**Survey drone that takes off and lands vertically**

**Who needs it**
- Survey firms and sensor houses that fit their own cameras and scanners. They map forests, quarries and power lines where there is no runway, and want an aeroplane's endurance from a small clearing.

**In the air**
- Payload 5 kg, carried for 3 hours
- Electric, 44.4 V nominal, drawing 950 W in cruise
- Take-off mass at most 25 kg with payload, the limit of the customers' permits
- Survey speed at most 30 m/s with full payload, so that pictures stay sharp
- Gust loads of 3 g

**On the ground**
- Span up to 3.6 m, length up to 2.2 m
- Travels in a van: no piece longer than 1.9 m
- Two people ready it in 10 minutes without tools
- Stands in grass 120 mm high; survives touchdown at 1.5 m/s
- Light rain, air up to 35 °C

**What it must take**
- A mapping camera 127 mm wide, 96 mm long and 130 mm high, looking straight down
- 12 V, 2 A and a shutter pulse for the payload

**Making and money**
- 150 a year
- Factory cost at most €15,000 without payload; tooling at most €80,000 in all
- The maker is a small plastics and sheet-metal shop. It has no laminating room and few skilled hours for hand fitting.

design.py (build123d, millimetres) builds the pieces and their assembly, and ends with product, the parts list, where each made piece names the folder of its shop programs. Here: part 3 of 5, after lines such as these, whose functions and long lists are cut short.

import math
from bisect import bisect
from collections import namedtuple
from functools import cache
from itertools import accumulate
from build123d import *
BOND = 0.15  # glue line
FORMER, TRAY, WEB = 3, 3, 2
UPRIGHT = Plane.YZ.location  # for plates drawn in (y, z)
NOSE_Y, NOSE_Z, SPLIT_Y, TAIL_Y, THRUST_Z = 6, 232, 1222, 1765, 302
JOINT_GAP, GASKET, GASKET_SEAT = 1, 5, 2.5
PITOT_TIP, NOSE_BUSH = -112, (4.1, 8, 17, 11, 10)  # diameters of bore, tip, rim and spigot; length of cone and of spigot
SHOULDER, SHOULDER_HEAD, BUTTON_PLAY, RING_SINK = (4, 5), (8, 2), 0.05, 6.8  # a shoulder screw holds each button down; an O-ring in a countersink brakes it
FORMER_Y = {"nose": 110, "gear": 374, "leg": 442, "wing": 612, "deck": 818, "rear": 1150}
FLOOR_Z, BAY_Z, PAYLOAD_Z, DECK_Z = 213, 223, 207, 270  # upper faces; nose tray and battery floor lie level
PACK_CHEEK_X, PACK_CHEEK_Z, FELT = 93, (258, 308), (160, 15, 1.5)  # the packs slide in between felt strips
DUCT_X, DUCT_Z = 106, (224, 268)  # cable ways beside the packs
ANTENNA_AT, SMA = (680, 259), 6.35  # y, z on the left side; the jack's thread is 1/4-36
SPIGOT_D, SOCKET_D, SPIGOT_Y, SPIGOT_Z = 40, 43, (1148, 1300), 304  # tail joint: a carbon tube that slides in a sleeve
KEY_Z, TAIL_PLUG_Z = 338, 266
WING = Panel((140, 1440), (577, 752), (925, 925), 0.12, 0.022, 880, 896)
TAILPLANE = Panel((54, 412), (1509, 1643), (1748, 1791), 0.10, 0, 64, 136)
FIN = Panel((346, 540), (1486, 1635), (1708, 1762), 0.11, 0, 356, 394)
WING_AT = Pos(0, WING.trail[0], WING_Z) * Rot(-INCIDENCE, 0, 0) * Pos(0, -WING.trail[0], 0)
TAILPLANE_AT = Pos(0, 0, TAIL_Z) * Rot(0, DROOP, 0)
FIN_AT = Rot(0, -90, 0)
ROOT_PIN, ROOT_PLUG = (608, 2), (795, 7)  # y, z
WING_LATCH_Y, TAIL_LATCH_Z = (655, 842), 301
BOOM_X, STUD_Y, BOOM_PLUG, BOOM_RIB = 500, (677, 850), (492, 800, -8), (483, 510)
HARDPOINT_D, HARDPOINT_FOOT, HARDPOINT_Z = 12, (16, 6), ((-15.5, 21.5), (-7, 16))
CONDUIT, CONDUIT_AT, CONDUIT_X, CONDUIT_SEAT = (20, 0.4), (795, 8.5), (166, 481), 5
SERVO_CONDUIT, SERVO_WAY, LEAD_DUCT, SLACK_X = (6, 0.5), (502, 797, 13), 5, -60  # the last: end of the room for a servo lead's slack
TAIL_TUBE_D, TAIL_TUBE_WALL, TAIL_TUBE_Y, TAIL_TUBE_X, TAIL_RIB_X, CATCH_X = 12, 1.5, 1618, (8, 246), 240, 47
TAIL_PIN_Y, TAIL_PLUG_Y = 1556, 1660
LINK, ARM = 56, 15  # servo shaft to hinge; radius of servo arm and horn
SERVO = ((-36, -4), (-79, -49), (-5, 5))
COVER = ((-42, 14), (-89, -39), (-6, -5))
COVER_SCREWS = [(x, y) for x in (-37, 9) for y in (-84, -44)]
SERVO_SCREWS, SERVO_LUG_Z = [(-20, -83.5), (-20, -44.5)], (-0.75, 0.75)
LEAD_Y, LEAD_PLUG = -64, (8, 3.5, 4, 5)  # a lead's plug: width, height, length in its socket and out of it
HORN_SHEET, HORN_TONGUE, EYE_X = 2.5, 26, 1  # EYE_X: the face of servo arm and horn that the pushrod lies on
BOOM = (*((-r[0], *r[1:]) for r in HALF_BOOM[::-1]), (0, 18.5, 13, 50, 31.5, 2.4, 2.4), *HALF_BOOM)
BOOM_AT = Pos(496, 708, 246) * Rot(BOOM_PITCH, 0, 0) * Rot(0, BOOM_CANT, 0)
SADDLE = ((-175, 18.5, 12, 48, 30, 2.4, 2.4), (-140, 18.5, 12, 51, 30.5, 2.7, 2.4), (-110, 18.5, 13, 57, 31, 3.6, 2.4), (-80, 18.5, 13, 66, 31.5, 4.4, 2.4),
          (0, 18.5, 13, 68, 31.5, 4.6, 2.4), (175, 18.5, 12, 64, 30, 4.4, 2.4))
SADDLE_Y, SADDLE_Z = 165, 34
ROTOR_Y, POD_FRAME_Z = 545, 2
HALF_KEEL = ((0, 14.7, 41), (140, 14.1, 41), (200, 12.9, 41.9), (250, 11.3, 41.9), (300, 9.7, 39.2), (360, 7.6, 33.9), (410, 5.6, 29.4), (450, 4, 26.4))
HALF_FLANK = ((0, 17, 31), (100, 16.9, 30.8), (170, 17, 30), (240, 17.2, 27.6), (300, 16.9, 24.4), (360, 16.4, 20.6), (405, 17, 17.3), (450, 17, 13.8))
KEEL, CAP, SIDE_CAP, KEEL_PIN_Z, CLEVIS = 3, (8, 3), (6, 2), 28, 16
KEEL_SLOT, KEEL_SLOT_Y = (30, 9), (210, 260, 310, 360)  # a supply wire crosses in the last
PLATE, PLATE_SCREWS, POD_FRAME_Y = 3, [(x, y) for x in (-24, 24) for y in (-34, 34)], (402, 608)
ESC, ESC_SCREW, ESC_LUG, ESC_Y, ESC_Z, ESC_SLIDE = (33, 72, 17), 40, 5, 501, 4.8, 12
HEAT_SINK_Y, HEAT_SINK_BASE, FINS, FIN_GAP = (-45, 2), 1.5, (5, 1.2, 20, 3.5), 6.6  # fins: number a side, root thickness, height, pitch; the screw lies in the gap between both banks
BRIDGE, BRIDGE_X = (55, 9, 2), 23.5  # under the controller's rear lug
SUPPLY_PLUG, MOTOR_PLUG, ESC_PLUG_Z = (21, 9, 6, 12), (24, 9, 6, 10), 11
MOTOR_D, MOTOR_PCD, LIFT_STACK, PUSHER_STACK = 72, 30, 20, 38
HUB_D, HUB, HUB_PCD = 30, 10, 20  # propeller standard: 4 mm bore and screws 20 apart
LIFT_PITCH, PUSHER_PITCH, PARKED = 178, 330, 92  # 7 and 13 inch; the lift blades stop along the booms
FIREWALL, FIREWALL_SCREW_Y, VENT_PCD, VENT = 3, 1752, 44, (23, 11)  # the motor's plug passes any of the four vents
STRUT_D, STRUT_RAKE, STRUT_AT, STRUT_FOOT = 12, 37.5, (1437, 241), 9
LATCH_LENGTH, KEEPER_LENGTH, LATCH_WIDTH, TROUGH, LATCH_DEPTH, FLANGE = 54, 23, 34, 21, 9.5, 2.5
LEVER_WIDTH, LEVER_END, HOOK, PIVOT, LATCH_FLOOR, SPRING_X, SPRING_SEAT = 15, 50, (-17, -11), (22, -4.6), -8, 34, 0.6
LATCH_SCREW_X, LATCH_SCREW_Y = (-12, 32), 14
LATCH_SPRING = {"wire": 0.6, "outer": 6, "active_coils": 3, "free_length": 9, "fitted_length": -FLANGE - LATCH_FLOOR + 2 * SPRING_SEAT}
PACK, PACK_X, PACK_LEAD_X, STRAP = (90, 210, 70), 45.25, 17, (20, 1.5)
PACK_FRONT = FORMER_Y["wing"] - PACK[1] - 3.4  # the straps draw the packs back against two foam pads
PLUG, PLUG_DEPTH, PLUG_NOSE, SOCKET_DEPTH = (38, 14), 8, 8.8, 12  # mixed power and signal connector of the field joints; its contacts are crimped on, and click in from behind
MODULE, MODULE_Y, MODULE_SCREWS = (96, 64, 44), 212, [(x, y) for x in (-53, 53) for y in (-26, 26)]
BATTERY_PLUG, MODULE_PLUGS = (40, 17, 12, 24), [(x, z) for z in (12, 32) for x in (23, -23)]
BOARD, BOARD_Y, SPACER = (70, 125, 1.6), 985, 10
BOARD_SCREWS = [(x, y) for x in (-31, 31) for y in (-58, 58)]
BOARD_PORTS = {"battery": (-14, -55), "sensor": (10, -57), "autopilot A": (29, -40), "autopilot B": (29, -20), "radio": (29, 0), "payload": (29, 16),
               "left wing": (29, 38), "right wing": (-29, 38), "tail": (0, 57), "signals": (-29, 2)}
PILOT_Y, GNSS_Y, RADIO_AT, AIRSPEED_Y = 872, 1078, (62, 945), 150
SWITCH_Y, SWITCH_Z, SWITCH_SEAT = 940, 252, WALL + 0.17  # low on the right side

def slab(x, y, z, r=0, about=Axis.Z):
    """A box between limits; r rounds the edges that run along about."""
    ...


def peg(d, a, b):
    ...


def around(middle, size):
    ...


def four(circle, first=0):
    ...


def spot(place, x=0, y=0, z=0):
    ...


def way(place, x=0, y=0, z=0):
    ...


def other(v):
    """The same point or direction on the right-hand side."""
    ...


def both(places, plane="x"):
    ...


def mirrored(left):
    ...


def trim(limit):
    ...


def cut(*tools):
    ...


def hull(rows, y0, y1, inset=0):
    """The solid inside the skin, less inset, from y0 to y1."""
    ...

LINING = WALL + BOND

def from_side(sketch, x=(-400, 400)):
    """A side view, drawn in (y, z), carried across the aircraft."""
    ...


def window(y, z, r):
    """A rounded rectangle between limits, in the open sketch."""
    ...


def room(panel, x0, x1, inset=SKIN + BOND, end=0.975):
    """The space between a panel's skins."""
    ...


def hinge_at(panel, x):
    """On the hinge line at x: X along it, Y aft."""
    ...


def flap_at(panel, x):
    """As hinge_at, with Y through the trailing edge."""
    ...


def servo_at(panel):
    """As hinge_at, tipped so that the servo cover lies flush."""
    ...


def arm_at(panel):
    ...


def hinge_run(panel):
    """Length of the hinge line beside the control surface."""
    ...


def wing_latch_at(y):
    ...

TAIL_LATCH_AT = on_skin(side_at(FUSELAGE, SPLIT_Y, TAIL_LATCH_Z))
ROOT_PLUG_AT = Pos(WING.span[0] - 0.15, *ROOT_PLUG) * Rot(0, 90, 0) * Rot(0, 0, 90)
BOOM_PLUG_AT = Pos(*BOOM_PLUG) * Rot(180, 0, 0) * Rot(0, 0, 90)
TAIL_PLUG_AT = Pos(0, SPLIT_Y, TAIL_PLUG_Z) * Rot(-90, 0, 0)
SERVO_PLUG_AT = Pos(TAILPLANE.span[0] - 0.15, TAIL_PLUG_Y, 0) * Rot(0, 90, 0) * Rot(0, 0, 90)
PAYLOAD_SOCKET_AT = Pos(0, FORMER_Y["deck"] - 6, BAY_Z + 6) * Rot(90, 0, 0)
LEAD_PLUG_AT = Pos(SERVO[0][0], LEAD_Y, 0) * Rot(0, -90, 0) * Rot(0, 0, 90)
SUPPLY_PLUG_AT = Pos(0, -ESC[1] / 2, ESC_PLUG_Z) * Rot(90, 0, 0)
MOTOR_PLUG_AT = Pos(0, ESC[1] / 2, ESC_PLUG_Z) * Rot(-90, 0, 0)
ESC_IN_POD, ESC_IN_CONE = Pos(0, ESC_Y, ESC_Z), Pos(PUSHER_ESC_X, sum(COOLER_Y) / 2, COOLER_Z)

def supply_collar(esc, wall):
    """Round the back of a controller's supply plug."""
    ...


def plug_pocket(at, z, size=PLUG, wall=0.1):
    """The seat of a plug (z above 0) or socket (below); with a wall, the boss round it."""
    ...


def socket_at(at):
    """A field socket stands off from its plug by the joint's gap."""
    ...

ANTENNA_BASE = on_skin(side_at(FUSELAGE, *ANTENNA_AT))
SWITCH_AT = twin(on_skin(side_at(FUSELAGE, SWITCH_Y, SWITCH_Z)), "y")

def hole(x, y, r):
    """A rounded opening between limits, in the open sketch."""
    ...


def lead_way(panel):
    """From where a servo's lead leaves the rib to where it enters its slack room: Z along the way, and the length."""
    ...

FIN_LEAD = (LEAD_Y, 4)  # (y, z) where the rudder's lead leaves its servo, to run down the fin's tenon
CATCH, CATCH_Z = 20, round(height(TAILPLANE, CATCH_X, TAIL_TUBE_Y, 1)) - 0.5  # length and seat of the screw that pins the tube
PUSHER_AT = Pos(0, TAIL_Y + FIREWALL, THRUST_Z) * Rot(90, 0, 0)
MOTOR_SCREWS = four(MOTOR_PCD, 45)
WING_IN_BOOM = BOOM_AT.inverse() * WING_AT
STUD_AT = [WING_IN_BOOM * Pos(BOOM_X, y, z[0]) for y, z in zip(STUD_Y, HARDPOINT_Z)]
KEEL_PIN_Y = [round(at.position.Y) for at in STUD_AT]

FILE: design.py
KEEL_END, FLANK_X = HALF_KEEL[-1][0], HALF_FLANK[-1][1] - SIDE_CAP[1] - BOND  # the last: the faces that the side caps are bonded on


@cache
def make_left_saddle():
    """Fills the boom's back up to the wing, and carries the studs and the plug; its two lips are bonded to the side caps."""
    plug, lip_y = WING_IN_BOOM * BOOM_PLUG_AT, (-SADDLE_Y + 4, SADDLE_Y - 4)
    with BuildPart() as saddle:
        add(hull(SADDLE, SADDLE[0][0], SADDLE[-1][0]))
        trim(slab((-30, 30), (-SADDLE_Y + 0.3, SADDLE_Y - 0.3), (SADDLE_Z + 0.2, 90), 3.2, Axis.X))
        cut(WING_IN_BOOM * room(WING, BOOM_X - 40, BOOM_X + 40, -0.2, 1))
        cut(slab((-16.3, 16.3), (-112, SADDLE_Y - 3), (0, 48.5), 7, Axis.Y), slab((-13.2, 13.2), (-SADDLE_Y + 6, -111), (0, 44.5), 7, Axis.Y))
        for side in (-1, 1):
            add([slab(sorted((side * 13.2, side * x)), lip_y, (z, SADDLE_Z + 1.8)) for x, z in ((FLANK_X - 0.1, SADDLE_Z - SIDE_CAP[0] - 1), (16.6, SADDLE_Z + 0.2))])
        add([slab(around(0, CLEVIS), around(y, 22), (KEEL_PIN_Z - 7, 49)) for y in KEEL_PIN_Y] + [plug_pocket(plug, (2.5, PLUG_DEPTH), wall=1.7)])
        cut(from_side(keel_band((1, -10), (2, BOND)), around(0, CAP[0] + 0.3)), plug_pocket(plug, (-5, PLUG_DEPTH + 0.5)))
        for y, play in zip(KEEL_PIN_Y, (0, 1.4)):  # the rear pin lies in a slot
            cut(slab((-16, 16), around(y, 4.4 + play), around(KEEL_PIN_Z, 4.4), 2.15, Axis.X))
        for at in STUD_AT:
            cut(at * peg(HARDPOINT_FOOT[0] + 0.4, (0, 0, 0), (0, 0, 12)), at * peg(6, (0, 0, 1), (0, 0, -10)))
    return saddle.part


def make_right_saddle():
    return mirrored(make_left_saddle())


def keel_band(lower, upper, table=HALF_KEEL):
    """Sketches a band along the boom between two lines; each is a column of the table."""
    rows = [*((-y, *z) for y, *z in table[:0:-1]), *table]
    with BuildSketch() as band:
        with BuildLine():
            rims = [Spline([(row[0], row[k] + rise) for row in rows]) for k, rise in (lower, upper)]
            for end in (0, 1):
                Line(rims[0] @ end, rims[1] @ end)
        make_face()
    return band.sketch


def keel_middle(y):
    k = bisect([row[0] for row in HALF_KEEL], y)
    (a, *first), (b, *second) = HALF_KEEL[k - 1:k + 1]
    return (sum(first) + (sum(second) - sum(first)) * (y - a) / (b - a)) / 2


def make_boom_keel():
    """Drawn in (y, z): the web of the spine that joins both pod frames to the saddle."""
    with BuildPart() as keel:
        with BuildSketch():
            add(keel_band((1, CAP[1] + BOND), (2, -CAP[1] - BOND)))
            with Locations(*((y, KEEL_PIN_Z) for y in KEEL_PIN_Y)):
                Circle(2.05, mode=Mode.SUBTRACT)
            for y in KEEL_SLOT_Y:
                with Locations((-y, keel_middle(y)), (y, keel_middle(y))):
                    SlotOverall(*KEEL_SLOT, mode=Mode.SUBTRACT)
        extrude(amount=KEEL / 2, both=True)
    return keel.part


def make_keel_cap(lower, upper):
    """A straight strip, sprung to the web's edge as it is bonded."""
    with BuildPart() as cap:
        extrude(keel_band(lower, upper), amount=CAP[0] / 2, both=True)
    return cap.part


def make_side_cap():
    """A straight strip, sprung to the flank's widest line as it is bonded; it stiffens the boom against the motors' torque."""
    with BuildPart() as cap:
        add(from_side(keel_band((2, -SIDE_CAP[0] / 2), (2, SIDE_CAP[0] / 2), HALF_FLANK), (0, 30)))
        extrude(Rot(0, 0, -90) * keel_band((1, -SIDE_CAP[1]), (1, 0), HALF_FLANK), amount=60, both=True, mode=Mode.INTERSECT)
    return cap.part


HEAT_SINK_WIDTH = FIN_GAP + 2 * ((FINS[0] - 1) * FINS[3] + FINS[1])
KEEL_END_AT = Pos(0, *HALF_KEEL[-1][:2]) * Rot(math.degrees(math.atan2(HALF_KEEL[-1][1] - HALF_KEEL[-2][1], KEEL_END - HALF_KEEL[-2][0])), 0, 0)


def make_pod_frame():
    """A box round the ends of keel and side caps; behind its bulkhead a floor for the motor plate, with side bands and a strip behind the crown's seam.
    The bulkhead holds the controller's plug, and has a groove for the heat sink's nose."""
    (y0, y1), floor, plug = POD_FRAME_Y, POD_FRAME_Z + 3, spot(ESC_IN_POD * SUPPLY_PLUG_AT, z=SUPPLY_PLUG[3])
    inside, lug_y, nose, way_x = hull(BOOM, y0 - 1, y1 + 1, LINING + 1.1), ESC_Y + ESC_SCREW, ESC_Y + HEAT_SINK_Y[0], HEAT_SINK_WIDTH / 2 + 0.3
    with BuildPart() as frame:
        add(hull(BOOM, y0, y1, LINING))
        split(bisect_by=Plane.XY.offset(POD_FRAME_Z))
        cut(inside & slab((-60, 60), (plug.Y, y1 - 1.5), (floor, 40)))
        add([peg(10, (x, ROTOR_Y + y, floor - 1), (x, ROTOR_Y + y, POD_FRAME_Z + 8)) for x, y in PLATE_SCREWS])
        add([supply_collar(ESC_IN_POD, 1.3), slab(around(0, 2 * way_x + 3), (plug.Y - 1, nose + 3), (floor - 1, floor + 1.4))])
        for side in (-1, 1):
            across = lambda a, b: sorted((side * a, side * b))
            add(slab(across(way_x, BRIDGE[0] / 2 + 4), around(lug_y, BRIDGE[1]), (floor - 1, ESC_Z + 5.5)))
            cut(slab(across(FLANK_X, 60), (y0 - 1, KEEL_END + 1), (floor - 1, 40)), inside & slab(across(5.6, FLANK_X - 1.3), (y0 - 1, KEEL_END + 1), (floor - 1, 40)),
                KEEL_END_AT * slab(across(3, 7), (-60, 0), (4.6, 18)), slab(across(3, 10.6), (KEEL_END - 2, plug.Y + 1), around(plug.Z, 6.4)),
                slab(across(8, 60), (plug.Y + 6, y1 - 5), (POD_FRAME_Z + 10.5, 40)), peg(4, (side * BRIDGE_X, lug_y, 0), (side * BRIDGE_X, lug_y, 20)))
        with BuildSketch(Plane.YZ) as way_:
            Polygon((nose - 0.3, ESC_Z + 0.1), (nose + ESC_Z - 0.2, 0), (y1 - 4, 0), (y1 - 4, floor + 2), (nose + 3, floor + 2), (nose + 3, ESC_Z + 0.1), align=None)
        extrude(amount=way_x, both=True, mode=Mode.SUBTRACT)
        wide = around(0, BRIDGE[0] + 1)
        cut(supply_collar(ESC_IN_POD, 0.1), slab((-6.3, 6.3), (nose + 0.5, nose + 4), (ESC_Z, ESC_Z + ESC_LUG + 0.2)), slab(wide, (ROTOR_Y - 26, ROTOR_Y + 26), (0, ESC_Z)),
            *(slab(wide, y, (0, floor + 1)) for y in ((ROTOR_Y - 26, lug_y - BRIDGE[1] / 2), (lug_y + BRIDGE[1] / 2, ROTOR_Y + 26))))
        cut(*(KEEL_END_AT * slab(around(0, wide + 0.3), (-60, 0.5), z) for wide, z in ((CAP[0], (-0.25, CAP[1] + 0.25)), (KEEL, (0, 40)), (CAP[0], (19.1, 40)))))
        cut(*(peg(5, (x, ROTOR_Y + y, 0), (x, ROTOR_Y + y, POD_FRAME_Z + 7)) for x, y in PLATE_SCREWS))
    return frame.part


def heat_sink_section():
    """In (x, z), under the controller's base; the fins taper."""
    count, thick, high, pitch = FINS
    with BuildSketch() as section:
        Rectangle(HEAT_SINK_WIDTH, HEAT_SINK_BASE, align=(Align.CENTER, Align.MAX))
        with Locations(*((side * (FIN_GAP / 2 + thick / 2 + k * pitch), -HEAT_SINK_BASE) for side in (-1, 1) for k in range(count))):
            Polygon((-thick / 2, 0), (-thick / 3, -high), (thick / 3, -high), (thick / 2, 0), align=None)
    return section.sketch


def make_heat_sink():
    """Its nose is mitred, to follow the pod's belly and to wedge in the bulkhead."""
    with BuildPart() as sink:
        extrude(Plane.XZ.offset(-HEAT_SINK_Y[1]) * heat_sink_section(), amount=HEAT_SINK_Y[1] - HEAT_SINK_Y[0])
        split(bisect_by=Plane((0, HEAT_SINK_Y[0], 0), z_dir=(0, 1, 1)))
        with Locations((0, -ESC_SCREW)):
            Hole(1.7)
    return sink.part


def make_controller_bridge():
    with BuildPart() as bridge:
        with BuildSketch():
            RectangleRounded(*BRIDGE[:2], 3)
            with GridLocations(BRIDGE_X, 1, 3, 1):
                Circle(1.7, mode=Mode.SUBTRACT)
        extrude(amount=BRIDGE[2])
    return bridge.part


ESC_TAPS = [(0, -ESC_SCREW), (0, ESC_SCREW)]

SINK = 9  # across the countersinks for the lift motors' screws


def make_motor_plate():
    """Four arms, between which the motor draws its air; its leads pass behind."""
    with BuildPart() as plate:
        with BuildSketch():
            corner = [(18, 9), (32.5, 37), (22, 42.5), (9, 20)]
            Polygon(*corner, *((-x, y) for x, y in corner[::-1]), *((-x, -y) for x, y in corner), *((x, -y) for x, y in corner[::-1]), align=None)
            fillet(vertices(), 5)
            Circle(7.5, mode=Mode.SUBTRACT)
            with Locations(*PLATE_SCREWS):
                Circle(2.25, mode=Mode.SUBTRACT)
        extrude(amount=PLATE)
        with Locations(*((x, y, PLATE) for x, y in MOTOR_SCREWS)):
            CounterSinkHole(2.25, SINK / 2, counter_sink_angle=90)
    return plate.part


HUB_SCREWS = four(HUB_PCD)


def make_propeller_cap():
    with BuildPart() as cap:
        with BuildSketch():
            Circle(HUB_D / 2 + 1)
            Circle(2.25, mode=Mode.SUBTRACT)
            with Locations(*HUB_SCREWS):
                Circle(1.7, mode=Mode.SUBTRACT)
        extrude(amount=PLATE)
    return cap.part


# ================================================================ latch
def make_latch_body():
    inside = LEVER_WIDTH + 0.6
    with BuildPart() as body:
        add([slab((0.3, LATCH_LENGTH), around(0, LATCH_WIDTH), (-FLANGE, 0), 2), slab((0.3, LATCH_LENGTH), around(0, TROUGH), (-LATCH_DEPTH, -FLANGE))])
        cut(slab((3, LEVER_END + 1.5), around(0, inside), (LATCH_FLOOR, 1), 2.7), slab((-1, 8), around(0, inside), (-FLANGE + 0.2, 1)))
        cut(peg(6.4, (SPRING_X, 0, LATCH_FLOOR - SPRING_SEAT), (SPRING_X, 0, 0)), peg(3, (PIVOT[0], -20, PIVOT[1]), (PIVOT[0], 20, PIVOT[1])))
        with Locations(*((LATCH_SCREW_X[1], y) for y in (-LATCH_SCREW_Y, LATCH_SCREW_Y))):
            Hole(1.25)
    return body.part


HOOK_Z, BOSS_Z, HOOK_RAMP = -4.8, -7.4, 3


def make_latch_lever():
    """A rocker: pressing the pad lifts the hook out of the keeper; the ramp rides over it as the joint closes."""
    tongue, x = -FLANGE + 0.2, PIVOT[0]
    with BuildPart() as lever:
        with BuildSketch(Plane.XZ):
            Polygon((HOOK[0], 0), (HOOK[0], HOOK_Z + HOOK_RAMP), (HOOK[0] + HOOK_RAMP, HOOK_Z), (HOOK[1], HOOK_Z), (HOOK[1], tongue), (x - 3, tongue),
                    (x - 3, BOSS_Z), (x + 3, BOSS_Z), (x + 3, -FLANGE), (LEVER_END, -FLANGE), (LEVER_END, 0), align=None)
        extrude(amount=LEVER_WIDTH / 2, both=True)
        fillet(lever.edges().filter_by(Axis.Z).group_by(Axis.X)[-1], 3)
        cut(peg(6.4, (SPRING_X, 0, -FLANGE + SPRING_SEAT), (SPRING_X, 0, -5)), peg(3.1, (x, -20, PIVOT[1]), (x, 20, PIVOT[1])))
    return lever.part


def make_latch_keeper():
    with BuildPart() as keeper:
        with BuildSketch():
            window((-KEEPER_LENGTH, -JOINT_GAP - 0.2), around(0, LATCH_WIDTH), 2)
            hole((HOOK[0] - JOINT_GAP - 1, HOOK[1] + 0.15), around(0, LEVER_WIDTH + 2.4), 1)
            with Locations(*((LATCH_SCREW_X[0], y) for y in (-LATCH_SCREW_Y, LATCH_SCREW_Y))):
                Circle(1.25, mode=Mode.SUBTRACT)
        extrude(amount=FLANGE)
    return keeper.part


def make_latch_spring():
    return make_tube(LATCH_SPRING["outer"], LATCH_SPRING["outer"] - 2 * LATCH_SPRING["wire"], LATCH_SPRING["fitted_length"])


# ================================================================ electrics that the maker makes
def make_distribution_board():
    with BuildPart() as board:
        with BuildSketch():
            RectangleRounded(*BOARD[:2], 3)
            with Locations(*BOARD_SCREWS):
                Circle(1.6, mode=Mode.SUBTRACT)
        extrude(amount=BOARD[2])
    return board.part


def make_damper_pad():
    with BuildPart() as pad:
        with BuildSketch():
            RectangleRounded(80, 42, 5)
            RectangleRounded(52, 18, 5, mode=Mode.SUBTRACT)
        extrude(amount=5)
    return pad.part


# ================================================================ bought parts
UP = (Align.CENTER, Align.CENTER, Align.MIN)
DOWN = (Align.CENTER, Align.CENTER, Align.MAX)


def make_tube(d, bore, length):
    with BuildPart() as tube:
        Cylinder(d / 2, length, align=UP)
        if bore:
            Hole(bore / 2)
    return tube.part


def make_o_ring(bore, cord):
    with BuildPart() as o_ring:
        Torus((bore + cord) / 2, cord / 2)
    return o_ring.part


def make_pin(d, length):
    with BuildPart() as pin:
        Cylinder(d / 2, length, align=UP)
        chamfer(pin.edges().filter_by(GeomType.CIRCLE), d / 10)
    return pin.part


HEADS = {"ISO4762": {3: (5.5, 3, 2.5), 4: (7, 4, 3)}, "ISO7380": {3: (5.7, 1.65, 2), 4: (7.6, 2.2, 2.5)}, "TAPPING": {2.2: (4.2, 1.8, 1.5), 2.9: (5.5, 2.4, 2)}}


def make_screw(kind, d, length):
    across, high, key = HEADS[kind][d]
    with BuildPart() as screw:
        Cylinder(across / 2, high, align=UP)
        fillet(screw.edges().sort_by(Axis.Z)[-1], high * (0.1 if kind == "ISO4762" else 0.7))
        Cylinder(d / 2, length, align=DOWN)
        with BuildSketch(Plane.XY.offset(high)):
            RegularPolygon(key / 2, 6, major_radius=False)
        extrude(amount=-0.55 * high, mode=Mode.SUBTRACT)
    return screw.part


def make_countersunk_screw(d, length):
    with BuildPart() as screw:
        Cone(d / 2, 1.12 * d, 0.62 * d, align=DOWN)
        Cylinder(d / 2, length, align=DOWN)
        with BuildSketch():
            RegularPolygon(1.25, 6, major_radius=False)
        extrude(amount=-1.5, mode=Mode.SUBTRACT)
    return screw.part


def make_button_screw():
    """A shoulder screw; z = 0 is the shoulder."""
    with BuildPart() as screw:
        Cylinder(1.5, 4, align=DOWN)
        Cylinder(SHOULDER[0] / 2, SHOULDER[1], align=UP)
        with Locations((0, 0, SHOULDER[1])):
            Cylinder(SHOULDER_HEAD[0] / 2, SHOULDER_HEAD[1], align=UP)
        chamfer(screw.edges().sort_by(Axis.Z)[-1], 0.5)
        with BuildSketch(Plane.XY.offset(SHOULDER[1] + SHOULDER_HEAD[1])):
            RegularPolygon(1, 6, major_radius=False)
        extrude(amount=-1.6, mode=Mode.SUBTRACT)
    return screw.part


def make_tee_nut():
    """Its flange lies on z = 0; the prongs are left out"""
    with BuildPart() as nut:
        Cylinder(7, 1, align=UP)
        Cylinder(2.75, 6, align=DOWN)
        Hole(2)
    return nut.part


def make_insert(d, length):
    with BuildPart() as insert:
        Cylinder(d / 2 + 0.5, length, align=DOWN)
        Hole(d / 2)
    return insert.part


def make_stud(length):
    with BuildPart() as stud:
        Cylinder(2.5, length, align=DOWN)
    return stud.part


def make_wing_screw():
    with BuildPart() as screw:
        Cylinder(4.5, 2, align=UP)
        Cylinder(2, 8, align=DOWN)
        with BuildSketch(Plane.XZ):
            Polygon((-11, 2), (9, 2), (12, 10), (8, 10), (4, 5.5), (-11, 5), align=None)
        extrude(amount=1.6, both=True)
    return screw.part


def make_catch_screw():
    """DIN 464: a collar lifts the knurled head clear of the fairing."""
    with BuildPart() as screw:
        with Locations((0, 0, 5)):
            Cylinder(6, 2.5, align=UP)
        chamfer(screw.edges().filter_by(GeomType.CIRCLE), 0.3)
        Cylinder(3, 5, align=UP)
        Cylinder(1.5, CATCH, align=DOWN)
    return screw.part


def bell_end(stack):
    return -stack - 18


def prop_seat(stack):
    return bell_end(stack) - 4


def make_stator(stack):
    """Base, bearing tube and wound stator of an outrunner: 24 slots, 62 across."""
    with BuildPart() as stator:
        Cylinder(28, 4, align=DOWN)
        Cylinder(19, 8, align=DOWN)
        Cylinder(12, stack + 13, align=DOWN)
        with BuildSketch(Plane.XY.offset(-9)):
            Circle(31)
            with PolarLocations(27, 24):
                Rectangle(10, 1.6, mode=Mode.SUBTRACT)
        extrude(amount=-stack)
        Hole(4.02)
        with Locations(*MOTOR_SCREWS):
            Cylinder(2, 7.5, align=DOWN, mode=Mode.SUBTRACT)
    return stator.part


def make_rotor(stack, stub, stub_length):
    """Bell with magnets, spokes, shaft and propeller seat."""
    end, seat = bell_end(stack), prop_seat(stack)
    with BuildPart() as rotor:
        with BuildSketch(Plane.XZ):
            Polygon((0, -1), (4, -1), (4, end + 4.9), (12, end + 4.9), (12, end + 3), (31.5, end + 3), (31.5, -6), (MOTOR_D / 2, -6), (MOTOR_D / 2, end + 2), (MOTOR_D / 2 - 2, end),
                    (HUB_D / 2, end), (HUB_D / 2, seat), (stub / 2, seat), (stub / 2, seat - stub_length), (0, seat - stub_length), align=None)
        revolve(axis=Axis.Z)
        with Locations((0, 0, end)), PolarLocations(24, 6):
            Cylinder(6.5, 7, mode=Mode.SUBTRACT)
        if stub == 4:
            with Locations(*((x, y, seat) for x, y in HUB_SCREWS)):
                Cylinder(1.5, 7, align=UP, mode=Mode.SUBTRACT)
    return rotor.part


def make_propeller(stations, pitch, hand, bore):
    """Two blades along X; hand 1 turns anticlockwise about the thrust. The hub hangs from z = 0."""
    sections = []
    for radius, chord, lead in stations:
        twist = math.atan(pitch / (2 * math.pi * max(radius, 85))) * min(1, (radius - 10) / 70)
        thick = max(1.2, 8 - 5 * min(radius, 85) / 85 - (max(radius, 85) - 85) / 100)
        points = []
        for k in range(12):
            a = math.pi * k / 6
            u, w = lead - chord / 2 + chord / 2 * math.cos(a), thick / 2 * math.sin(a) * (1 + 0.35 * math.cos(a))
            points.append((radius, hand * (u * math.cos(twist) - w * math.sin(twist)), u * math.sin(twist) + w * math.cos(twist) - HUB / 2 - 3 * min(1, (radius - 10) / 45)))
        faces = (points[:7], points[6:] + points[:1])
        sections.append(Wire([Edge.make_spline([Vector(p) for p in face], parameters=list(range(7))) for face in faces]))
    blade = Solid.make_loft(sections)
    with BuildPart() as propeller:
        Cylinder(HUB_D / 2, HUB, align=DOWN)
        add([blade, Rot(0, 0, 180) * blade])
        Hole(bore / 2 + 0.02)
        if bore == 4:
            with Locations(*HUB_SCREWS):
                Hole(1.6)
    return propeller.part


def make_unit(size, r=3):
    """A boxed unit that stands on z = 0."""
    with BuildPart() as unit:
        add(slab(around(0, size[0]), around(0, size[1]), (0, size[2]), r))
        chamfer(unit.faces().sort_by(Axis.Z)[-1].edges(), r / 3)
    return unit.part


def lead_socket(at, size):
    return at * slab(around(0, size[0]), around(0, size[1]), (-size[2], 1))


def make_lead_plug(size):
    """The plug on a lead's end, Z out of its socket, in which its contacts grip."""
    with BuildPart() as plug:
        add(slab(around(0, size[0] + 0.04), around(0, size[1] + 0.04), (-size[2], size[3]), size[1] / 5))
        chamfer(plug.faces().sort_by(Axis.Z)[0].edges(), size[1] / 10)
    return plug.part


def make_controller():
    with BuildPart() as controller:
        add([make_unit(ESC), slab((-6, 6), around(0, 2 * ESC_SCREW + 8), (0, ESC_LUG), 3)])
        with Locations(*ESC_TAPS):
            Hole(1.5)
        cut(lead_socket(SUPPLY_PLUG_AT, SUPPLY_PLUG), lead_socket(MOTOR_PLUG_AT, MOTOR_PLUG))
    return controller.part


MODULE_SOCKETS = [Pos(x, MODULE[1] / 2, z) * Rot(-90, 0, 0) for x, z in MODULE_PLUGS]


def make_power_module():
    with BuildPart() as module:
        add([make_unit(MODULE, 2), slab((-58, 58), around(0, MODULE[1]), (0, BOARD[2]), 3)])
        with Locations(*MODULE_SCREWS):
            Hole(1.6)
        cut(*(lead_socket(at, BATTERY_PLUG) for at in MODULE_SOCKETS))
    return module.part


def make_pack():
    with BuildPart() as pack:
        Box(*PACK, align=UP)
        fillet(pack.edges().filter_by(Axis.Y), 5)
        loop = (-PACK[1] / 2 - 22, -PACK[1] / 2)  # of webbing, to pull the pack out by
        add(slab((-42, -26), loop, (36, 62)) - slab((-50, 0), (loop[0] + 1.5, loop[1]), (37.5, 60.5)))
    return pack.part


def make_felt():
    with BuildPart() as felt:
        Box(FELT[2], *FELT[:2], align=(Align.MAX, Align.CENTER, Align.CENTER))
    return felt.part


def make_strap():
    """Runs fore and aft: round two packs, through the wing former above and below, under the floor, and up through the nose tray."""
    y, z, t = (PACK_FRONT, FORMER_Y["wing"] + FORMER), (FLOOR_Z - TRAY, FLOOR_Z + 2 * PACK[2]), STRAP[1]
    with BuildPart() as strap:
        with BuildSketch(Plane.YZ):
            window((y[0] - t, y[1] + t), (z[0] - t, z[1] + t), t + 0.1)
            hole(y, z, 0.1)
        extrude(amount=STRAP[0] / 2, both=True)
    return strap.part


def make_socket(size):
    with BuildPart() as socket:
        Box(*size, SOCKET_DEPTH, align=DOWN)
        Box(size[0] - 3, size[1] - 2, PLUG_NOSE + 0.2, align=DOWN, mode=Mode.SUBTRACT)
        add(slab((size[0] / 2 - 3, size[0] / 2 - 1), (-0.4, 0.4), (-PLUG_NOSE - 0.2, 0)))  # key
    return socket.part


def make_plug(size):
    with BuildPart() as plug:
        Box(size[0] - 3.4, size[1] - 2.4, PLUG_NOSE, align=DOWN)
        chamfer(plug.faces().sort_by(Axis.Z)[0].edges(), 0.5)
        cut(slab((size[0] / 2 - 3.2, size[0]), (-0.6, 0.6), (-PLUG_NOSE - 1, 0)))
        Box(*size, PLUG_DEPTH, align=UP)
    return plug.part


def make_servo():
    with BuildPart() as servo:
        add([slab(*SERVO, 1, Axis.X), slab(around(SERVO_SCREWS[0][0], 8), around(LEAD_Y, 46), SERVO_LUG_Z, 2)])
        with Locations(*SERVO_SCREWS):
            Hole(1.15)
        cut(peg(5.04, (SERVO[0][1] - 6, -LINK, 0), (0, -LINK, 0)), lead_socket(LEAD_PLUG_AT, LEAD_PLUG))
    return servo.part


def make_servo_arm():
    with BuildPart() as arm:
        with BuildSketch(Plane.YZ.offset(-1)):
            Circle(4)
            with Locations((0, -ARM / 2)):
                SlotCenterToCenter(ARM, 5.6, rotation=90)
            with Locations((0, -ARM)):
                Circle(1, mode=Mode.SUBTRACT)
        extrude(amount=2)
        add([peg(7, (SERVO[0][1] + 0.1, 0, 0), (0, 0, 0)), peg(5, (SERVO[0][1] - 5.9, 0, 0), (0, 0, 0))])
    return arm.part


def make_pushrod():
    with BuildPart() as rod:
        add(peg(2, (0, -LINK, 0), (0, 0, 0)))
        for y in (0, -LINK):
            add(peg(5.6, (-1.3, y, 0), (1.3, y, 0)))
            cut(peg(3.08, (-2, y, 0), (2, y, 0)))
    return rod.part


def make_link_screw():
    """A shoulder screw; z = 0 is the shoulder."""
    with BuildPart() as screw:
        with BuildSketch(Plane.XZ):
            Polygon((0, -2.5), (1, -2.5), (1, 0), (1.5, 0), (1.5, 3), (2.4, 3), (2.4, 4.8), (0, 4.8), align=None)
        revolve(axis=Axis.Z)
        with BuildSketch(Plane.XY.offset(4.8)):
            RegularPolygon(0.75, 6, major_radius=False)
        extrude(amount=-1.2, mode=Mode.SUBTRACT)
    return screw.part


def make_pitot_tube():
    """Along Z from the bush's shoulder: the probe, and two nipples for the hoses."""
    with BuildPart() as pitot:
        add([peg(4, (0, 0, PITOT_TIP - NOSE_Y), (0, 0, 22)), peg(9, (0, 0, 12), (0, 0, 22))])
        fillet(pitot.edges().sort_by(Axis.Z)[0], 1.2)
        add([peg(2.6, (x, 0, 20), (x, 0, 30)) for x in (-2.6, 2.6)])
        cut(peg(1, (0, 0, PITOT_TIP - NOSE_Y - 1), (0, 0, PITOT_TIP)))
    return pitot.part


def make_antenna():
    """A right-angle stub on a bulkhead jack; Z out of the skin, the whip along -Y."""
    with BuildPart() as antenna:
        add([peg(SMA, (0, 0, -9), (0, 0, 9)), peg(9, (0, 0, 0), (0, 0, 3)), peg(6, (0, 3, 7), (0, -32, 7))])
    return antenna.part


def make_gnss():
    with BuildPart() as gnss:
        with BuildSketch(Plane.XZ):
            Polygon((0, 0), (11, 0), (11, 3), (4, 4), (4, 46), (25, 46), (25, 57), (21, 61), (0, 61), align=None)
        revolve(axis=Axis.Z)
    return gnss.part


def make_switch():
    """Its nut stands on z = 0, the shell lies under it."""
    with BuildPart() as switch:
        add([peg(7, (0, 0, -4), (0, 0, 2.5)), peg(4, (0, 0, 2), (0, 0, 4.5)), peg(9.5, (0, 0, -14), (0, 0, -SWITCH_SEAT)), slab((-3, 3), (-0.3, 0.3), (-19.1, -14))])
    return switch.part


def make_hexagon(d, flats, length):
    with BuildPart() as hexagon:
        with BuildSketch():
            RegularPolygon(flats / 2, 6, major_radius=False)
            Circle(d / 2, mode=Mode.SUBTRACT)
        extrude(amount=length)
    return hexagon.part


def make_strut_foot():
    with BuildPart() as foot:
        Sphere(STRUT_FOOT)
        Cylinder(STRUT_FOOT - 1, 18, align=DOWN)
        Cylinder(STRUT_D / 2 - 0.2, 19, align=DOWN, mode=Mode.SUBTRACT)  # stretched over the tube
    return foot.part


# ================================================================ where the pieces stand (left before right)
HERE = Location()
ALONG_X, OVER = Rot(0, 90, 0), Rot(180, 0, 0)
PANELS = ((WING, WING_AT), (TAILPLANE, TAILPLANE_AT), (FIN, FIN_AT))
SURFACES = ("left aileron", "right aileron", "left elevator", "right elevator", "rudder")
FLAPS = ("Aileron-1", "Aileron-2", "Elevator-1", "Elevator-2", "Rudder-1")
ROTORS = ("front left rotor", "rear left rotor", "front right rotor", "rear right rotor")
LATCHES = both([WING_AT * wing_latch_at(y) for y in WING_LATCH_Y], "y") + both(TAIL_LATCH_AT, "y")
POD_AT = [BOOM_AT * Rot(0, 0, turn) * Pos(0, ROTOR_Y, POD_FRAME_Z) for turn in (180, 0)]
LIFT_AT = both([at * Pos(0, 0, -PLATE) for at in POD_AT])
LIFT_HUB = [at * Rot(0, 0, PARKED) * Pos(0, 0, prop_seat(LIFT_STACK)) for at in LIFT_AT]
PUSHER_HUB = PUSHER_AT * Pos(0, 0, prop_seat(PUSHER_STACK))
ESC_AT = [*both([BOOM_AT * Rot(0, 0, turn) * ESC_IN_POD for turn in (180, 0)]), ESC_IN_CONE]
BRIDGE_AT = [at * Pos(0, ESC_SCREW, -BRIDGE[2]) for at in ESC_AT[:4]]
NOSE_AT = Pos(0, NOSE_Y, NOSE_Z) * Rot(-90, 0, 0)
MODULE_AT, BOARD_AT = Pos(0, MODULE_Y, FLOOR_Z + SPACER), Pos(0, BOARD_Y, DECK_Z + SPACER)
SPACER_AT = [at * Pos(x, y, -SPACER) for at, holes in ((MODULE_AT, MODULE_SCREWS), (BOARD_AT, BOARD_SCREWS)) for x, y in holes]
PACK_AT = [Pos(side * PACK_X, PACK_FRONT + PACK[1] / 2, FLOOR_Z + tier * PACK[2]) for tier in (0, 1) for side in (1, -1)]
ALONG_Y = Rot(-90, 0, 0)
PILOT_SIZE, RADIO, AIRSPEED, PAD = (84, 44, 22), (28, 52, 12), (24, 30, 11), 5
STUD, WASHER = (55, 40), 0.5
NUT_AT = both([WING_AT * Pos(BOOM_X, y, z[1]) for y, z in zip(STUD_Y, HARDPOINT_Z)])
ROD_PAST = (9, 8)  # the hinge rod's seat in rib and tip


def five(local, plane):
    """A part of each of the five servo sets."""
    return [p for panel, at in PANELS for p in (both(at * local(panel), plane) if panel is not FIN else [at * local(panel)])]


def rod_at(panel):
    return hinge_at(panel, panel.flap) * Pos(-ROD_PAST[0], 0, 0) * ALONG_X


def rod_length(panel):
    return round(hinge_run(panel)) + sum(ROD_PAST)


def servo_screws_at(places, z):
    return [p for group in zip(*(five(lambda panel: servo_at(panel) * Pos(x, y, z) * OVER, "y") for x, y in places)) for p in group]


SERVO_AT, ARM_AT, LEAD_AT = five(servo_at, "z"), five(arm_at, "y"), five(lambda panel: servo_at(panel) * LEAD_PLUG_AT, "y")
COVER_SCREW_AT, SERVO_SCREW_AT = servo_screws_at(COVER_SCREWS, COVER[2][0]), servo_screws_at(SERVO_SCREWS, SERVO_LUG_Z[0])
ARM_EYE_AT = five(lambda panel: arm_at(panel) * Pos(EYE_X, 0, -ARM) * ALONG_X, "y")
HORN_EYE_AT = five(lambda panel: flap_at(panel, panel.link) * Pos(EYE_X, 0, -ARM) * ALONG_X, "y")
HORN_AT = five(lambda panel: flap_at(panel, panel.link) * Pos(EYE_X - HORN_SHEET / 2, 0, 0) * UPRIGHT, "z")
LATCH_SCREW_AT = [at * Pos(x, y, z) for at in LATCHES for x, z in zip(LATCH_SCREW_X, (-FLANGE, 0)) for y in (-LATCH_SCREW_Y, LATCH_SCREW_Y)]
PLUG_AT = both(WING_AT * ROOT_PLUG_AT, "y") + both(WING_AT * BOOM_PLUG_AT, "y") + [TAIL_PLUG_AT]


def copies(piece, places):
    return [at * piece for at in places]


# ================================================================ harness
def cable(d, colour, points, start=None, end=None):
    """A cable through points; start and end are the ways in which it leaves and meets its terminals."""
    points = [Vector(p) for p in points]
    runs = [(b - a).normalized() for a, b in zip(points, points[1:])]
    ways = [Vector(start or runs[0]), *(a + b for a, b in zip(runs, runs[1:])), Vector(end or runs[-1])]
    return {"d": d, "finish": f"{colour} silicone", "through": [["airframe", list(p), list(w.normalized())] for p, w in zip(points, ways)]}


def harness():
    fore, aft, up, down, left, right = (0, -1, 0), (0, 1, 0), (0, 0, 1), (0, 0, -1), (1, 0, 0), (-1, 0, 0)
    poles, supply, servo = (("red", 0), ("black", 1)), ("red", "black"), ("brown", "red", "orange")
    port = lambda name: spot(BOARD_AT, *BOARD_PORTS[name], BOARD[2])
    over = lambda name, x, y, z=16: port(name) + Vector(x, y, z)
    duct = lambda side, z: [(side * (DUCT_X - 3), 360, z), *((side * DUCT_X, FORMER_Y[name] + 1, z) for name in ("leg", "wing"))]
    outlet = lambda side, y, z: [(side * MODULE[0] / 2, y, 245), (side * 76, y + 12, 246), (side * 97, y + 74, z)]
    pilot = lambda x, z=288: (x, PILOT_Y + PILOT_SIZE[1] / 2, z)
    root = lambda y: spot(WING_AT, socket_at(ROOT_PLUG_AT).position.X - SOCKET_DEPTH, y, ROOT_PLUG[1])
    root_plug = lambda y: spot(WING_AT, ROOT_PLUG_AT.position.X + PLUG_DEPTH, y, ROOT_PLUG[1])
    conduit = lambda y, z: [spot(WING_AT, x, y, z) for x in (CONDUIT_X[0] - 1, CONDUIT_X[0] + 14, CONDUIT_X[1] - 18, CONDUIT_X[1] - 3)]
    tail_socket, tail_plug = (lambda x: spot(socket_at(TAIL_PLUG_AT), x, 0, -SOCKET_DEPTH)), (lambda x: spot(TAIL_PLUG_AT, x, 0, PLUG_DEPTH))
    wires = []

    def pair(d, colour, points, start, end):
        wires.append(cable(d, colour, points, start, end))
        wires.append(cable(d, colour, map(other, points), other(start), other(end)))

    def cores(colours, d, across, points, start, end):
        """A flat lead: its cores lie side by side."""
        for k, colour in enumerate(colours):
            wires.append(cable(d, colour, [Vector(p) + Vector(across) * d * (k - (len(colours) - 1) / 2) for p in points], start, end))

    def servo_lead(panel, at):
        frame, (duct_at, length) = at * servo_at(panel), lead_way(panel)
        run = [spot(frame, x, *FIN_LEAD) for x in (-102, -85, SLACK_X)] if panel is FIN else [spot(at * duct_at, z=z) for z in (0, 10, length - 10, length)]
        return [*run, spot(frame * LEAD_PLUG_AT, z=LEAD_PLUG[3])], way(frame, x=1)

    supply_pin = lambda at, x: spot(at * SUPPLY_PLUG_AT, x, 0, SUPPLY_PLUG[3])
    motor_pin = lambda at, x: spot(at * MOTOR_PLUG_AT, x, 0, MOTOR_PLUG[3])
    boom_socket = lambda y: spot(WING_AT, BOOM_PLUG[0], y, BOOM_PLUG[2] + JOINT_GAP + SOCKET_DEPTH)
    motor_leads = ((4, "black", 10), (4, "black", 4.5), (4, "black", -1), (2, "grey", -7))  # three phases; index sensor and thermistor
    from_tail_plug = lambda x: [tail_plug(x), (x, SPIGOT_Y[1] - 3, TAIL_PLUG_Z + 2), (x + 4, 1396, 301)]
    past_hub = lambda x, z: [(x, 1596, z), (x, TAIL_TUBE_Y + 8, z)]

    for colour, k in poles:
        # packs to their plugs, module to wing roots, roots to boom sockets, module to the pusher's controller; all keep clear of the payload's room
        for socket, z in zip(MODULE_SOCKETS[::2], (FLOOR_Z + 45, FLOOR_Z + 100)):
            pair(8.5, colour, [(PACK_X + PACK_LEAD_X * (2 * k - 1), PACK_FRONT, z), spot(MODULE_AT * socket, 20 * k - 10, 0, BATTERY_PLUG[3])], fore, fore)
        y, z = around(CONDUIT_AT[0], 6.8)[k], 261.5 - 7 * k
        pair(6.5, colour, [*outlet(1, 188 + 8 * k, z), *duct(1, z), (101, 704, z + 1), (92, 756 + 4 * k, z + 6), (87, y - 6, 287), (106, y, root(y).Z - 2.5), root(y)], left, left)
        pair(6.5, colour, [root_plug(y), *conduit(y, CONDUIT_AT[1] + 0.4), boom_socket(y)], left, (1, 0, -0.55))
        z = 236 - 6 * k
        wires.append(cable(4.5, colour, [*outlet(1, 208 + 6 * k, z), *duct(1, z), (100, 720, z + 8), (86, 819, z + 16), (42 - 5 * k, 1010, 250), (18 - 6 * k, 1151, 254), tail_socket(12 - 6 * k)], left, aft))
        wires.append(cable(4.5, colour, [*from_tail_plug(12 - 6 * k), (14 - 14 * k, 1500, 307), *past_hub(14 - 24 * k, 305), supply_pin(ESC_IN_CONE, 8 - 16 * k)], aft, aft))
    wires.append(cable(2, "white", [*from_tail_plug(1), (-4, 1490, 311), *past_hub(-9, 309.5), supply_pin(ESC_IN_CONE, -4.3)], aft, aft))
    # Every motor's leads lie in a loop, whose slack lets it hang beside its place while its plug is pushed on or drawn off.
    for (d, colour, pin), lane in zip(motor_leads, (6.8, 2.4, -2, -5.5)):
        first, top = motor_pin(ESC_IN_CONE, pin), THRUST_Z + VENT_PCD / 2
        coil = [(first.X + (lane - 19.5 - first.X) * a / 270, first.Y + 2 + 12 * math.sin(math.radians(a)), first.Z - 12 + 12 * math.cos(math.radians(a))) for a in range(45, 271, 45)]
        wires.append(cable(d, colour, [first, *coil, (lane - 19.5, first.Y - 9.5, top - 14), (lane - 15, first.Y - 5, top - 4.5), (lane - 8, first.Y + 5, top - 0.5), (lane - 2, TAIL_Y + FIREWALL, top)], aft, aft))
    for esc, motor in zip(ESC_AT, LIFT_AT):
        for d, colour, pin in motor_leads:
            last, (x, turn_y) = spot(motor.inverse(), *motor_pin(esc, pin)), ((pin - 15, 43) if d > 2 else (pin + 9, 34))
            first, rise = Vector(x, math.sqrt(28 ** 2 - x * x), -2.3), Vector(last.X - x, 0, last.Z + 2.3) / 2
            bend = [Vector(x, turn_y, first.Z) + rise * (1 - math.cos(a)) + Vector(0, rise.length * math.sin(a), 0) for a in map(math.radians, range(0, 181, 30))]
            wires.append(cable(d, colour, [spot(motor, *p) for p in (first, *bend, bend[-1] - Vector(0, 8, 0), last)], way(motor, y=1), way(motor, y=-1)))
    # booms: from the plug along the keel's inner side to both controllers; the wire for the outer pole crosses in the keel's last slot
    for (n, _, flip), aim in ((side, aim) for side in SIDES for aim in (-1, 1)):
        esc, cross_y = ESC_AT[2 * n - 2 + (aim > 0)], KEEL_SLOT_Y[-1]
        for d, colour, y, rise, pin in ((4.5, "red", 14, 4.2, 8), (4.5, "black", 8.5, -0.4, -8), (2, "white", 3, -3.8, 4.3 * aim * (2 * n - 3))):
            first, last = spot(WING_AT, BOOM_PLUG[0] - 0.5, BOOM_PLUG[1] + aim * y, BOOM_PLUG[2] - PLUG_DEPTH), flip(supply_pin(esc, pin))
            at, lane = aim * spot(BOOM_AT.inverse(), *first).Y, spot(BOOM_AT.inverse(), *last).X
            run = [(-10.6, at + 20, 29.5 + rise), *[(-10.6, 30, 29 + rise)] * (aim < 0), *((-10.6, y, keel_middle(y) + rise) for y in (175, 290))]
            run += [(x, cross_y + y, keel_middle(cross_y + y)) for x, y in ((-5.8, -20), (5.8, 20))] if lane > 0 else [(-10.2, cross_y, keel_middle(cross_y) + rise * (0.5 if d > 2 else 1))]
            run += [(lane, POD_FRAME_Y[0] + 2, keel_middle(POD_FRAME_Y[0]) + rise * (d == 2))]
            points = [first, *(spot(BOOM_AT, x, aim * y, z) for x, y, z in run), last]
            wires.append(cable(d, colour, map(flip, points), flip(way(BOOM_AT, -0.2, 0.3 * aim, -1)), way(esc, y=1)))
    # signals and 8 V to the wings and the tail
    for side, name in ((1, "left wing"), (-1, "right wing")):
        flip = other if side < 0 else Vector
        run = [(52, 995, 300), (83, 880, 294), (91, 824, 292), (94, 811, 300), (108, 807, root(807).Z - 1), root(807)]
        wires.append(cable(3, "grey", [port(name), over(name, side * 7, -9), *map(flip, run)], up, flip(left)))
    pair(2.5, "white", [root_plug(806), *conduit(799.3, 14.3), boom_socket(806)], left, (1, 0.6, -1))
    lead, into = servo_lead(WING, WING_AT)
    for _, _, flip in SIDES:
        cores(servo, 1.2, aft, list(map(flip, (root_plug(785), *conduit(793, 14.6), *lead))), flip(left), flip(into))
    wires.append(cable(4.5, "grey", [port("tail"), over("tail", -7, 14, 20), (-20, GNSS_Y, 290), (-22, 1104, 268), (-14, 1151, 254), tail_socket(-10)], up, aft))
    lead, into = servo_lead(FIN, FIN_AT)
    cores(servo, 1.2, left, [*from_tail_plug(-4), (0, 1570, 296), *lead], aft, into)
    lead, into = servo_lead(TAILPLANE, TAILPLANE_AT)
    for flip, x in ((Vector, -9), (other, -14)):
        cores(servo, 1.2, aft, list(map(flip, lead)), flip(lead[1] - lead[0]), flip(into))
        run = [(7 if flip is Vector else 15, 1430, 292), (8, 1540, 278), (5, 1618, 275), (7, 1646, 282), spot(TAILPLANE_AT, 22, TAIL_PLUG_Y), spot(TAILPLANE_AT * SERVO_PLUG_AT, z=-SOCKET_DEPTH)]
        cores(servo, 1.2, up, [*from_tail_plug(x)[:2], *map(flip, run)], aft, flip(way(TAILPLANE_AT, x=1)))
    # board, autopilot and sensors
    for name, colours, y, z in (("battery", supply, 208, 236), ("sensor", ("grey",), 214, 230)):
        x = port(name).X
        cores(colours, 2, left, [*outlet(-1, y, z), *duct(-1, z), (-100, 720, z + 6), (-84, 819, z + 13), (x - 14, 888, 246), (x, 906, 264), (x, 906, 283),
                                 over(name, 0, -12, 14), port(name)], right, down)
    wires.append(cable(2, "grey", [(0, AIRSPEED_Y + AIRSPEED[1] / 2, 218), (-28, 174, 218), (-74, 190, 230), (-96, 280, 238), *duct(-1, 244), (-100, 720, 249), (-84, 819, 254),
                                   (-20, 895, 254), (-3, 913, 266), (-3, 908, 281), pilot(-3, 286)], aft, fore))
    for name, d, colours, x, z in (("autopilot A", 1.5, ("red", "yellow", "white", "black"), 24, 13), ("autopilot B", 1.5, supply, 34, 19), ("signals", 4, ("grey",), -27, 19)):
        cores(colours, d, left, [port(name), over(name, 0, -z, z), pilot(x, 291)], up, fore)
    wires.append(cable(3, "grey", [port("payload"), over("payload", -5, -12, 22), (15, 932, 304), (14, 911, 284), (13, 905, 262), (4, 860, 228), spot(PAYLOAD_SOCKET_AT, z=-SOCKET_DEPTH)], up, fore))
    radio = lambda x, end: (RADIO_AT[0] + x, RADIO_AT[1] + end * RADIO[1] / 2, DECK_Z + RADIO[2] / 2)
    cores(supply, 1.5, left, [port("radio"), over("radio", 11, 3, 12), (58, 988, 282), radio(0, 1)], up, fore)
    wires.append(cable(2, "grey", [radio(-6, -1), (56, 890, 282), (PILOT_SIZE[0] / 2, PILOT_Y + 6, 286)], fore, right))
    wires.append(cable(2, "black", [radio(8, -1), (85, 860, 282), (94, 819, 280), (103, 780, 278), (104, 716, 280), (106, 686, 271), spot(ANTENNA_BASE, z=-9)], fore, (1, 0, -1)))
    wires.append(cable(2.5, "black", [(0, GNSS_Y - 25, 321), (-16, 1020, 316), (-36, 940, 304), pilot(-37)], fore, fore))
    for x in (-2, 0, 2):  # supply, contact and lamp
        wires.append(cable(1.4, "blue", [spot(SWITCH_AT, x, 0, -19.1), (-45, 934 + x, 254), (-17 + x, 922 + x, 255), (-8.5 + x, 914, 270), (-9 + x, 908, 282), pilot(-9 + x, 286)], way(SWITCH_AT, z=-1), fore))
    for x in (-1, 1):  # total and static pressure
        wires.append(cable(3, "clear", [spot(NOSE_AT, 2.6 * x, 0, 30), (4 * x, 104, 226), (5 * x, AIRSPEED_Y - AIRSPEED[1] / 2, 220)], aft, aft))
    return wires


# ================================================================ order of assembly
def names(piece, *numbers):
    return [f"{piece}-{n}" for n in numbers or (1,)]


def span(piece, first, count):
    return names(piece, *range(first, first + count))


def put(what, direction=None, travel=40, **more):
    what = [what] if isinstance(what, str) else what
    return {"put": what, **({"from": list(Vector(direction).normalized()), "travel": travel} if direction else {}), **more}


def group(name, steps):
    return {"group": name, "steps": steps}


def each(what, places, travel=25, z=1):
    """One step a copy, each along its own axis."""
    return [put(name, way(at, z=z), travel) for name, at in zip(what, places)]


def servo_steps(i):
    """Servo, cover and pushrod of one control surface. The lead's slack lets the servo be plugged in outside its frame."""
    n, out, side = i + 1, way(COVER_SCREW_AT[4 * i], z=1), way(ARM_EYE_AT[i], z=1)
    return [group(f"servo {n}", [put([f"Servo-{n}", f"Servo arm-{n}"]), put(f"Lead plug-{n}", way(LEAD_AT[i], z=1), 15)]), put(f"@servo {n}", out),
            put(span("Servo screw", 2 * i + 1, 2), out, 15), put(f"Servo cover-{n}", out), put(span("Tapping screw", 4 * i + 1, 4), out, 15),
            put(f"Pushrod-{n}", side, 15), put(names("Link screw", n, n + 5), side, 15)]


def flap_steps(i, direction, travel=40):
    return [group(SURFACES[i], [put(FLAPS[i]), put(f"Horn-{i + 1}", way(HORN_AT[i], x=-1))]), put(f"@{SURFACES[i]}", direction, travel)]


def controller_steps(m):
    """A controller with its motor's plug on, slid onto the supply plug; a lift controller brings its heat sink and bridge."""
    at, screws = ESC_AT[m - 1], span("Controller screw", 2 * m - 1, 2)
    under, plugged = way(at, z=-1), [put(f"Motor controller-{m}"), put(f"Motor plug-{m}", way(at, y=1), 15)]
    if at is ESC_IN_CONE:
        return [group(f"controller {m}", plugged), put(f"@controller {m}", way(at, y=1), 130), put(screws, under, 40)]
    return [group(f"controller {m}", [*plugged, put([f"Heat sink-{m}", f"Controller bridge-{m}"], under), put(screws, under, 30)]),
            put(f"@controller {m}", path=[list(way(at, y=ESC_SLIDE)), list(way(at, z=-60))]), put(span("Bridge screw", 2 * m - 1, 2), under, 30)]


def latch_steps(i):
    n, at = i + 1, LATCHES[i]
    return [group(f"latch {n}", [put(f"Latch body-{n}"), put(f"Latch spring-{n}", way(at, z=1), 15), put(f"Latch lever-{n}", way(at, z=1), 20), put(f"Latch pin-{n}", way(at, y=1), 30)]),
            put(f"@latch {n}", way(at, z=1), 25), put(span("Latch screw", 3 + 4 * i, 2), way(at, z=1), 15)]


def keeper_steps(i):
    return [put(f"Latch keeper-{i + 1}", way(LATCHES[i], z=1), 20), put(span("Latch screw", 1 + 4 * i, 2), way(LATCHES[i], z=1), 15)]


SIDES = ((1, "Left", Vector), (2, "Right", other))

def wing_steps(n, side, flip):
    """The wires are drawn through the conduits once the foam has set, and clicked into plug and socket before these are bonded in."""
    up, out = way(WING_AT, z=1), flip((1, 0, 0))
    slid = lambda what, back: put(what, path=[list(back * 9), list(up * 60)])
    back = flip(way(WING_AT * lead_way(WING)[0], z=-1))
    return group(f"{side} wing", [
        put(f"{side} lower wing skin-1"), put(f"{side} servo rib-1", up, 60), put(f"Aileron spar-{n}", up), put(span("Hinge lug", 2 * n - 1, 2), way(WING_AT, y=1), 15),
        put(f"{side} wing tip-1", up), *flap_steps(n - 1, up), put(f"Aileron rod-{n}", -out, 580),
        put([f"{side} nose strip-1", f"Trailing strip-{n}"], up), slid(f"Servo conduit-{n}", back), slid(f"{side} boom rib-1", back), slid(f"Wing conduit-{n}", -out), put(f"{side} root rib-1", -out, 70),
        group(f"sleeve {n}", [put(f"Wing sleeve-{n}"), put(f"Sleeve stop-{n}", out, 230)]), put(f"@sleeve {n}", -out, 600), put(f"Root pin-{n}", -out), put(f"{side} upper wing skin-1", up, 60),
        put([f"Front hardpoint-{n}", f"Rear hardpoint-{n}"], -up, 50), put([f"{side} inner core-1", f"{side} outer core-1"], in_place="poured"),
        put(f"Field socket-{n + 2}", -up), put(f"Field plug-{n}", -out), *servo_steps(n - 1)])


def tailplane_steps(n, side, flip):
    up, out, hinge = flip(way(TAILPLANE_AT, z=1)), flip(way(TAILPLANE_AT, x=1)), TAILPLANE_AT * hinge_at(TAILPLANE, TAILPLANE.flap)
    return group(f"{side} tailplane", [
        put(f"{side} lower tail skin-1"), put(f"{side} tail root-1", up), put(f"Elevator spar-{n}", up), put([f"Tailplane rib-{n}", f"Tailplane tip-{n}"], up),
        put(f"Tailplane tube-{n}", -out, 220), put(f"Tail pin-{n}", -out), put(f"Hinge lug-{n + 4}", flip(way(hinge, y=1)), 15), *flap_steps(n + 1, up),
        put(f"Elevator rod-{n}", flip(way(hinge, x=-1)), 380), put(f"Tailplane nose strip-{n}", up), put(f"{side} upper tail skin-1", up),
        put(f"{side} tail core-1", in_place="poured"), put(f"Servo plug-{n}", -out), *servo_steps(n + 1)])


def boom_steps(n, side, flip):
    up, out, stud = flip(way(BOOM_AT, z=1)), flip(way(BOOM_AT, x=1)), way(WING_AT, z=1)
    front, rear = 2 * n - 1, 2 * n
    motors = [step for m in (front, rear) for step in (
        *controller_steps(m), group(f"motor {m}", [put([f"Lift stator-{m}", f"Lift rotor-{m}"]), put(f"Motor plate-{m}", up), put(span("Lift motor screw", 4 * m - 3, 4), up, 20)]),
        put(f"@motor {m}", -up, 60), put(span("Plate screw", 4 * m - 3, 4), -up, 20))]
    pods = [step for m, turn in ((front, 180), (rear, 0)) for step in (
        group(f"pod {m}", [put(f"Pod frame-{m}"), put(span("Plate insert", 4 * m - 3, 4) + span("Bridge insert", 2 * m - 1, 2), -up, 15),
                           put(f"Supply plug-{m}", path=[list(way(ESC_AT[m - 1], y=8)), list(up * -40)])]),
        put(f"@pod {m}", flip(way(BOOM_AT * Rot(0, 0, turn) * KEEL_END_AT, y=1)), 55))]
    return group(f"{side} boom", [
        put(f"Boom keel-{n}"), put(f"Upper cap-{n}", up), put(f"Lower cap-{n}", -up), *pods,
        put(f"{side} saddle-1", up), put(span("Keel pin", front, 2), out), put(f"Side cap-{front}", out), put(f"Side cap-{rear}", -out), put(span("Stud insert", front, 2), stud, 20),
        put([f"Front stud-{n}", f"Rear stud-{n}", f"Field plug-{n + 2}"], stud), put(f"Boom shell-{front}", out, 60), put(f"Boom shell-{rear}", -out, 60), *motors])


def tapes(strips):
    return [f"{name.capitalize()} seam tape-1" for name in strips]
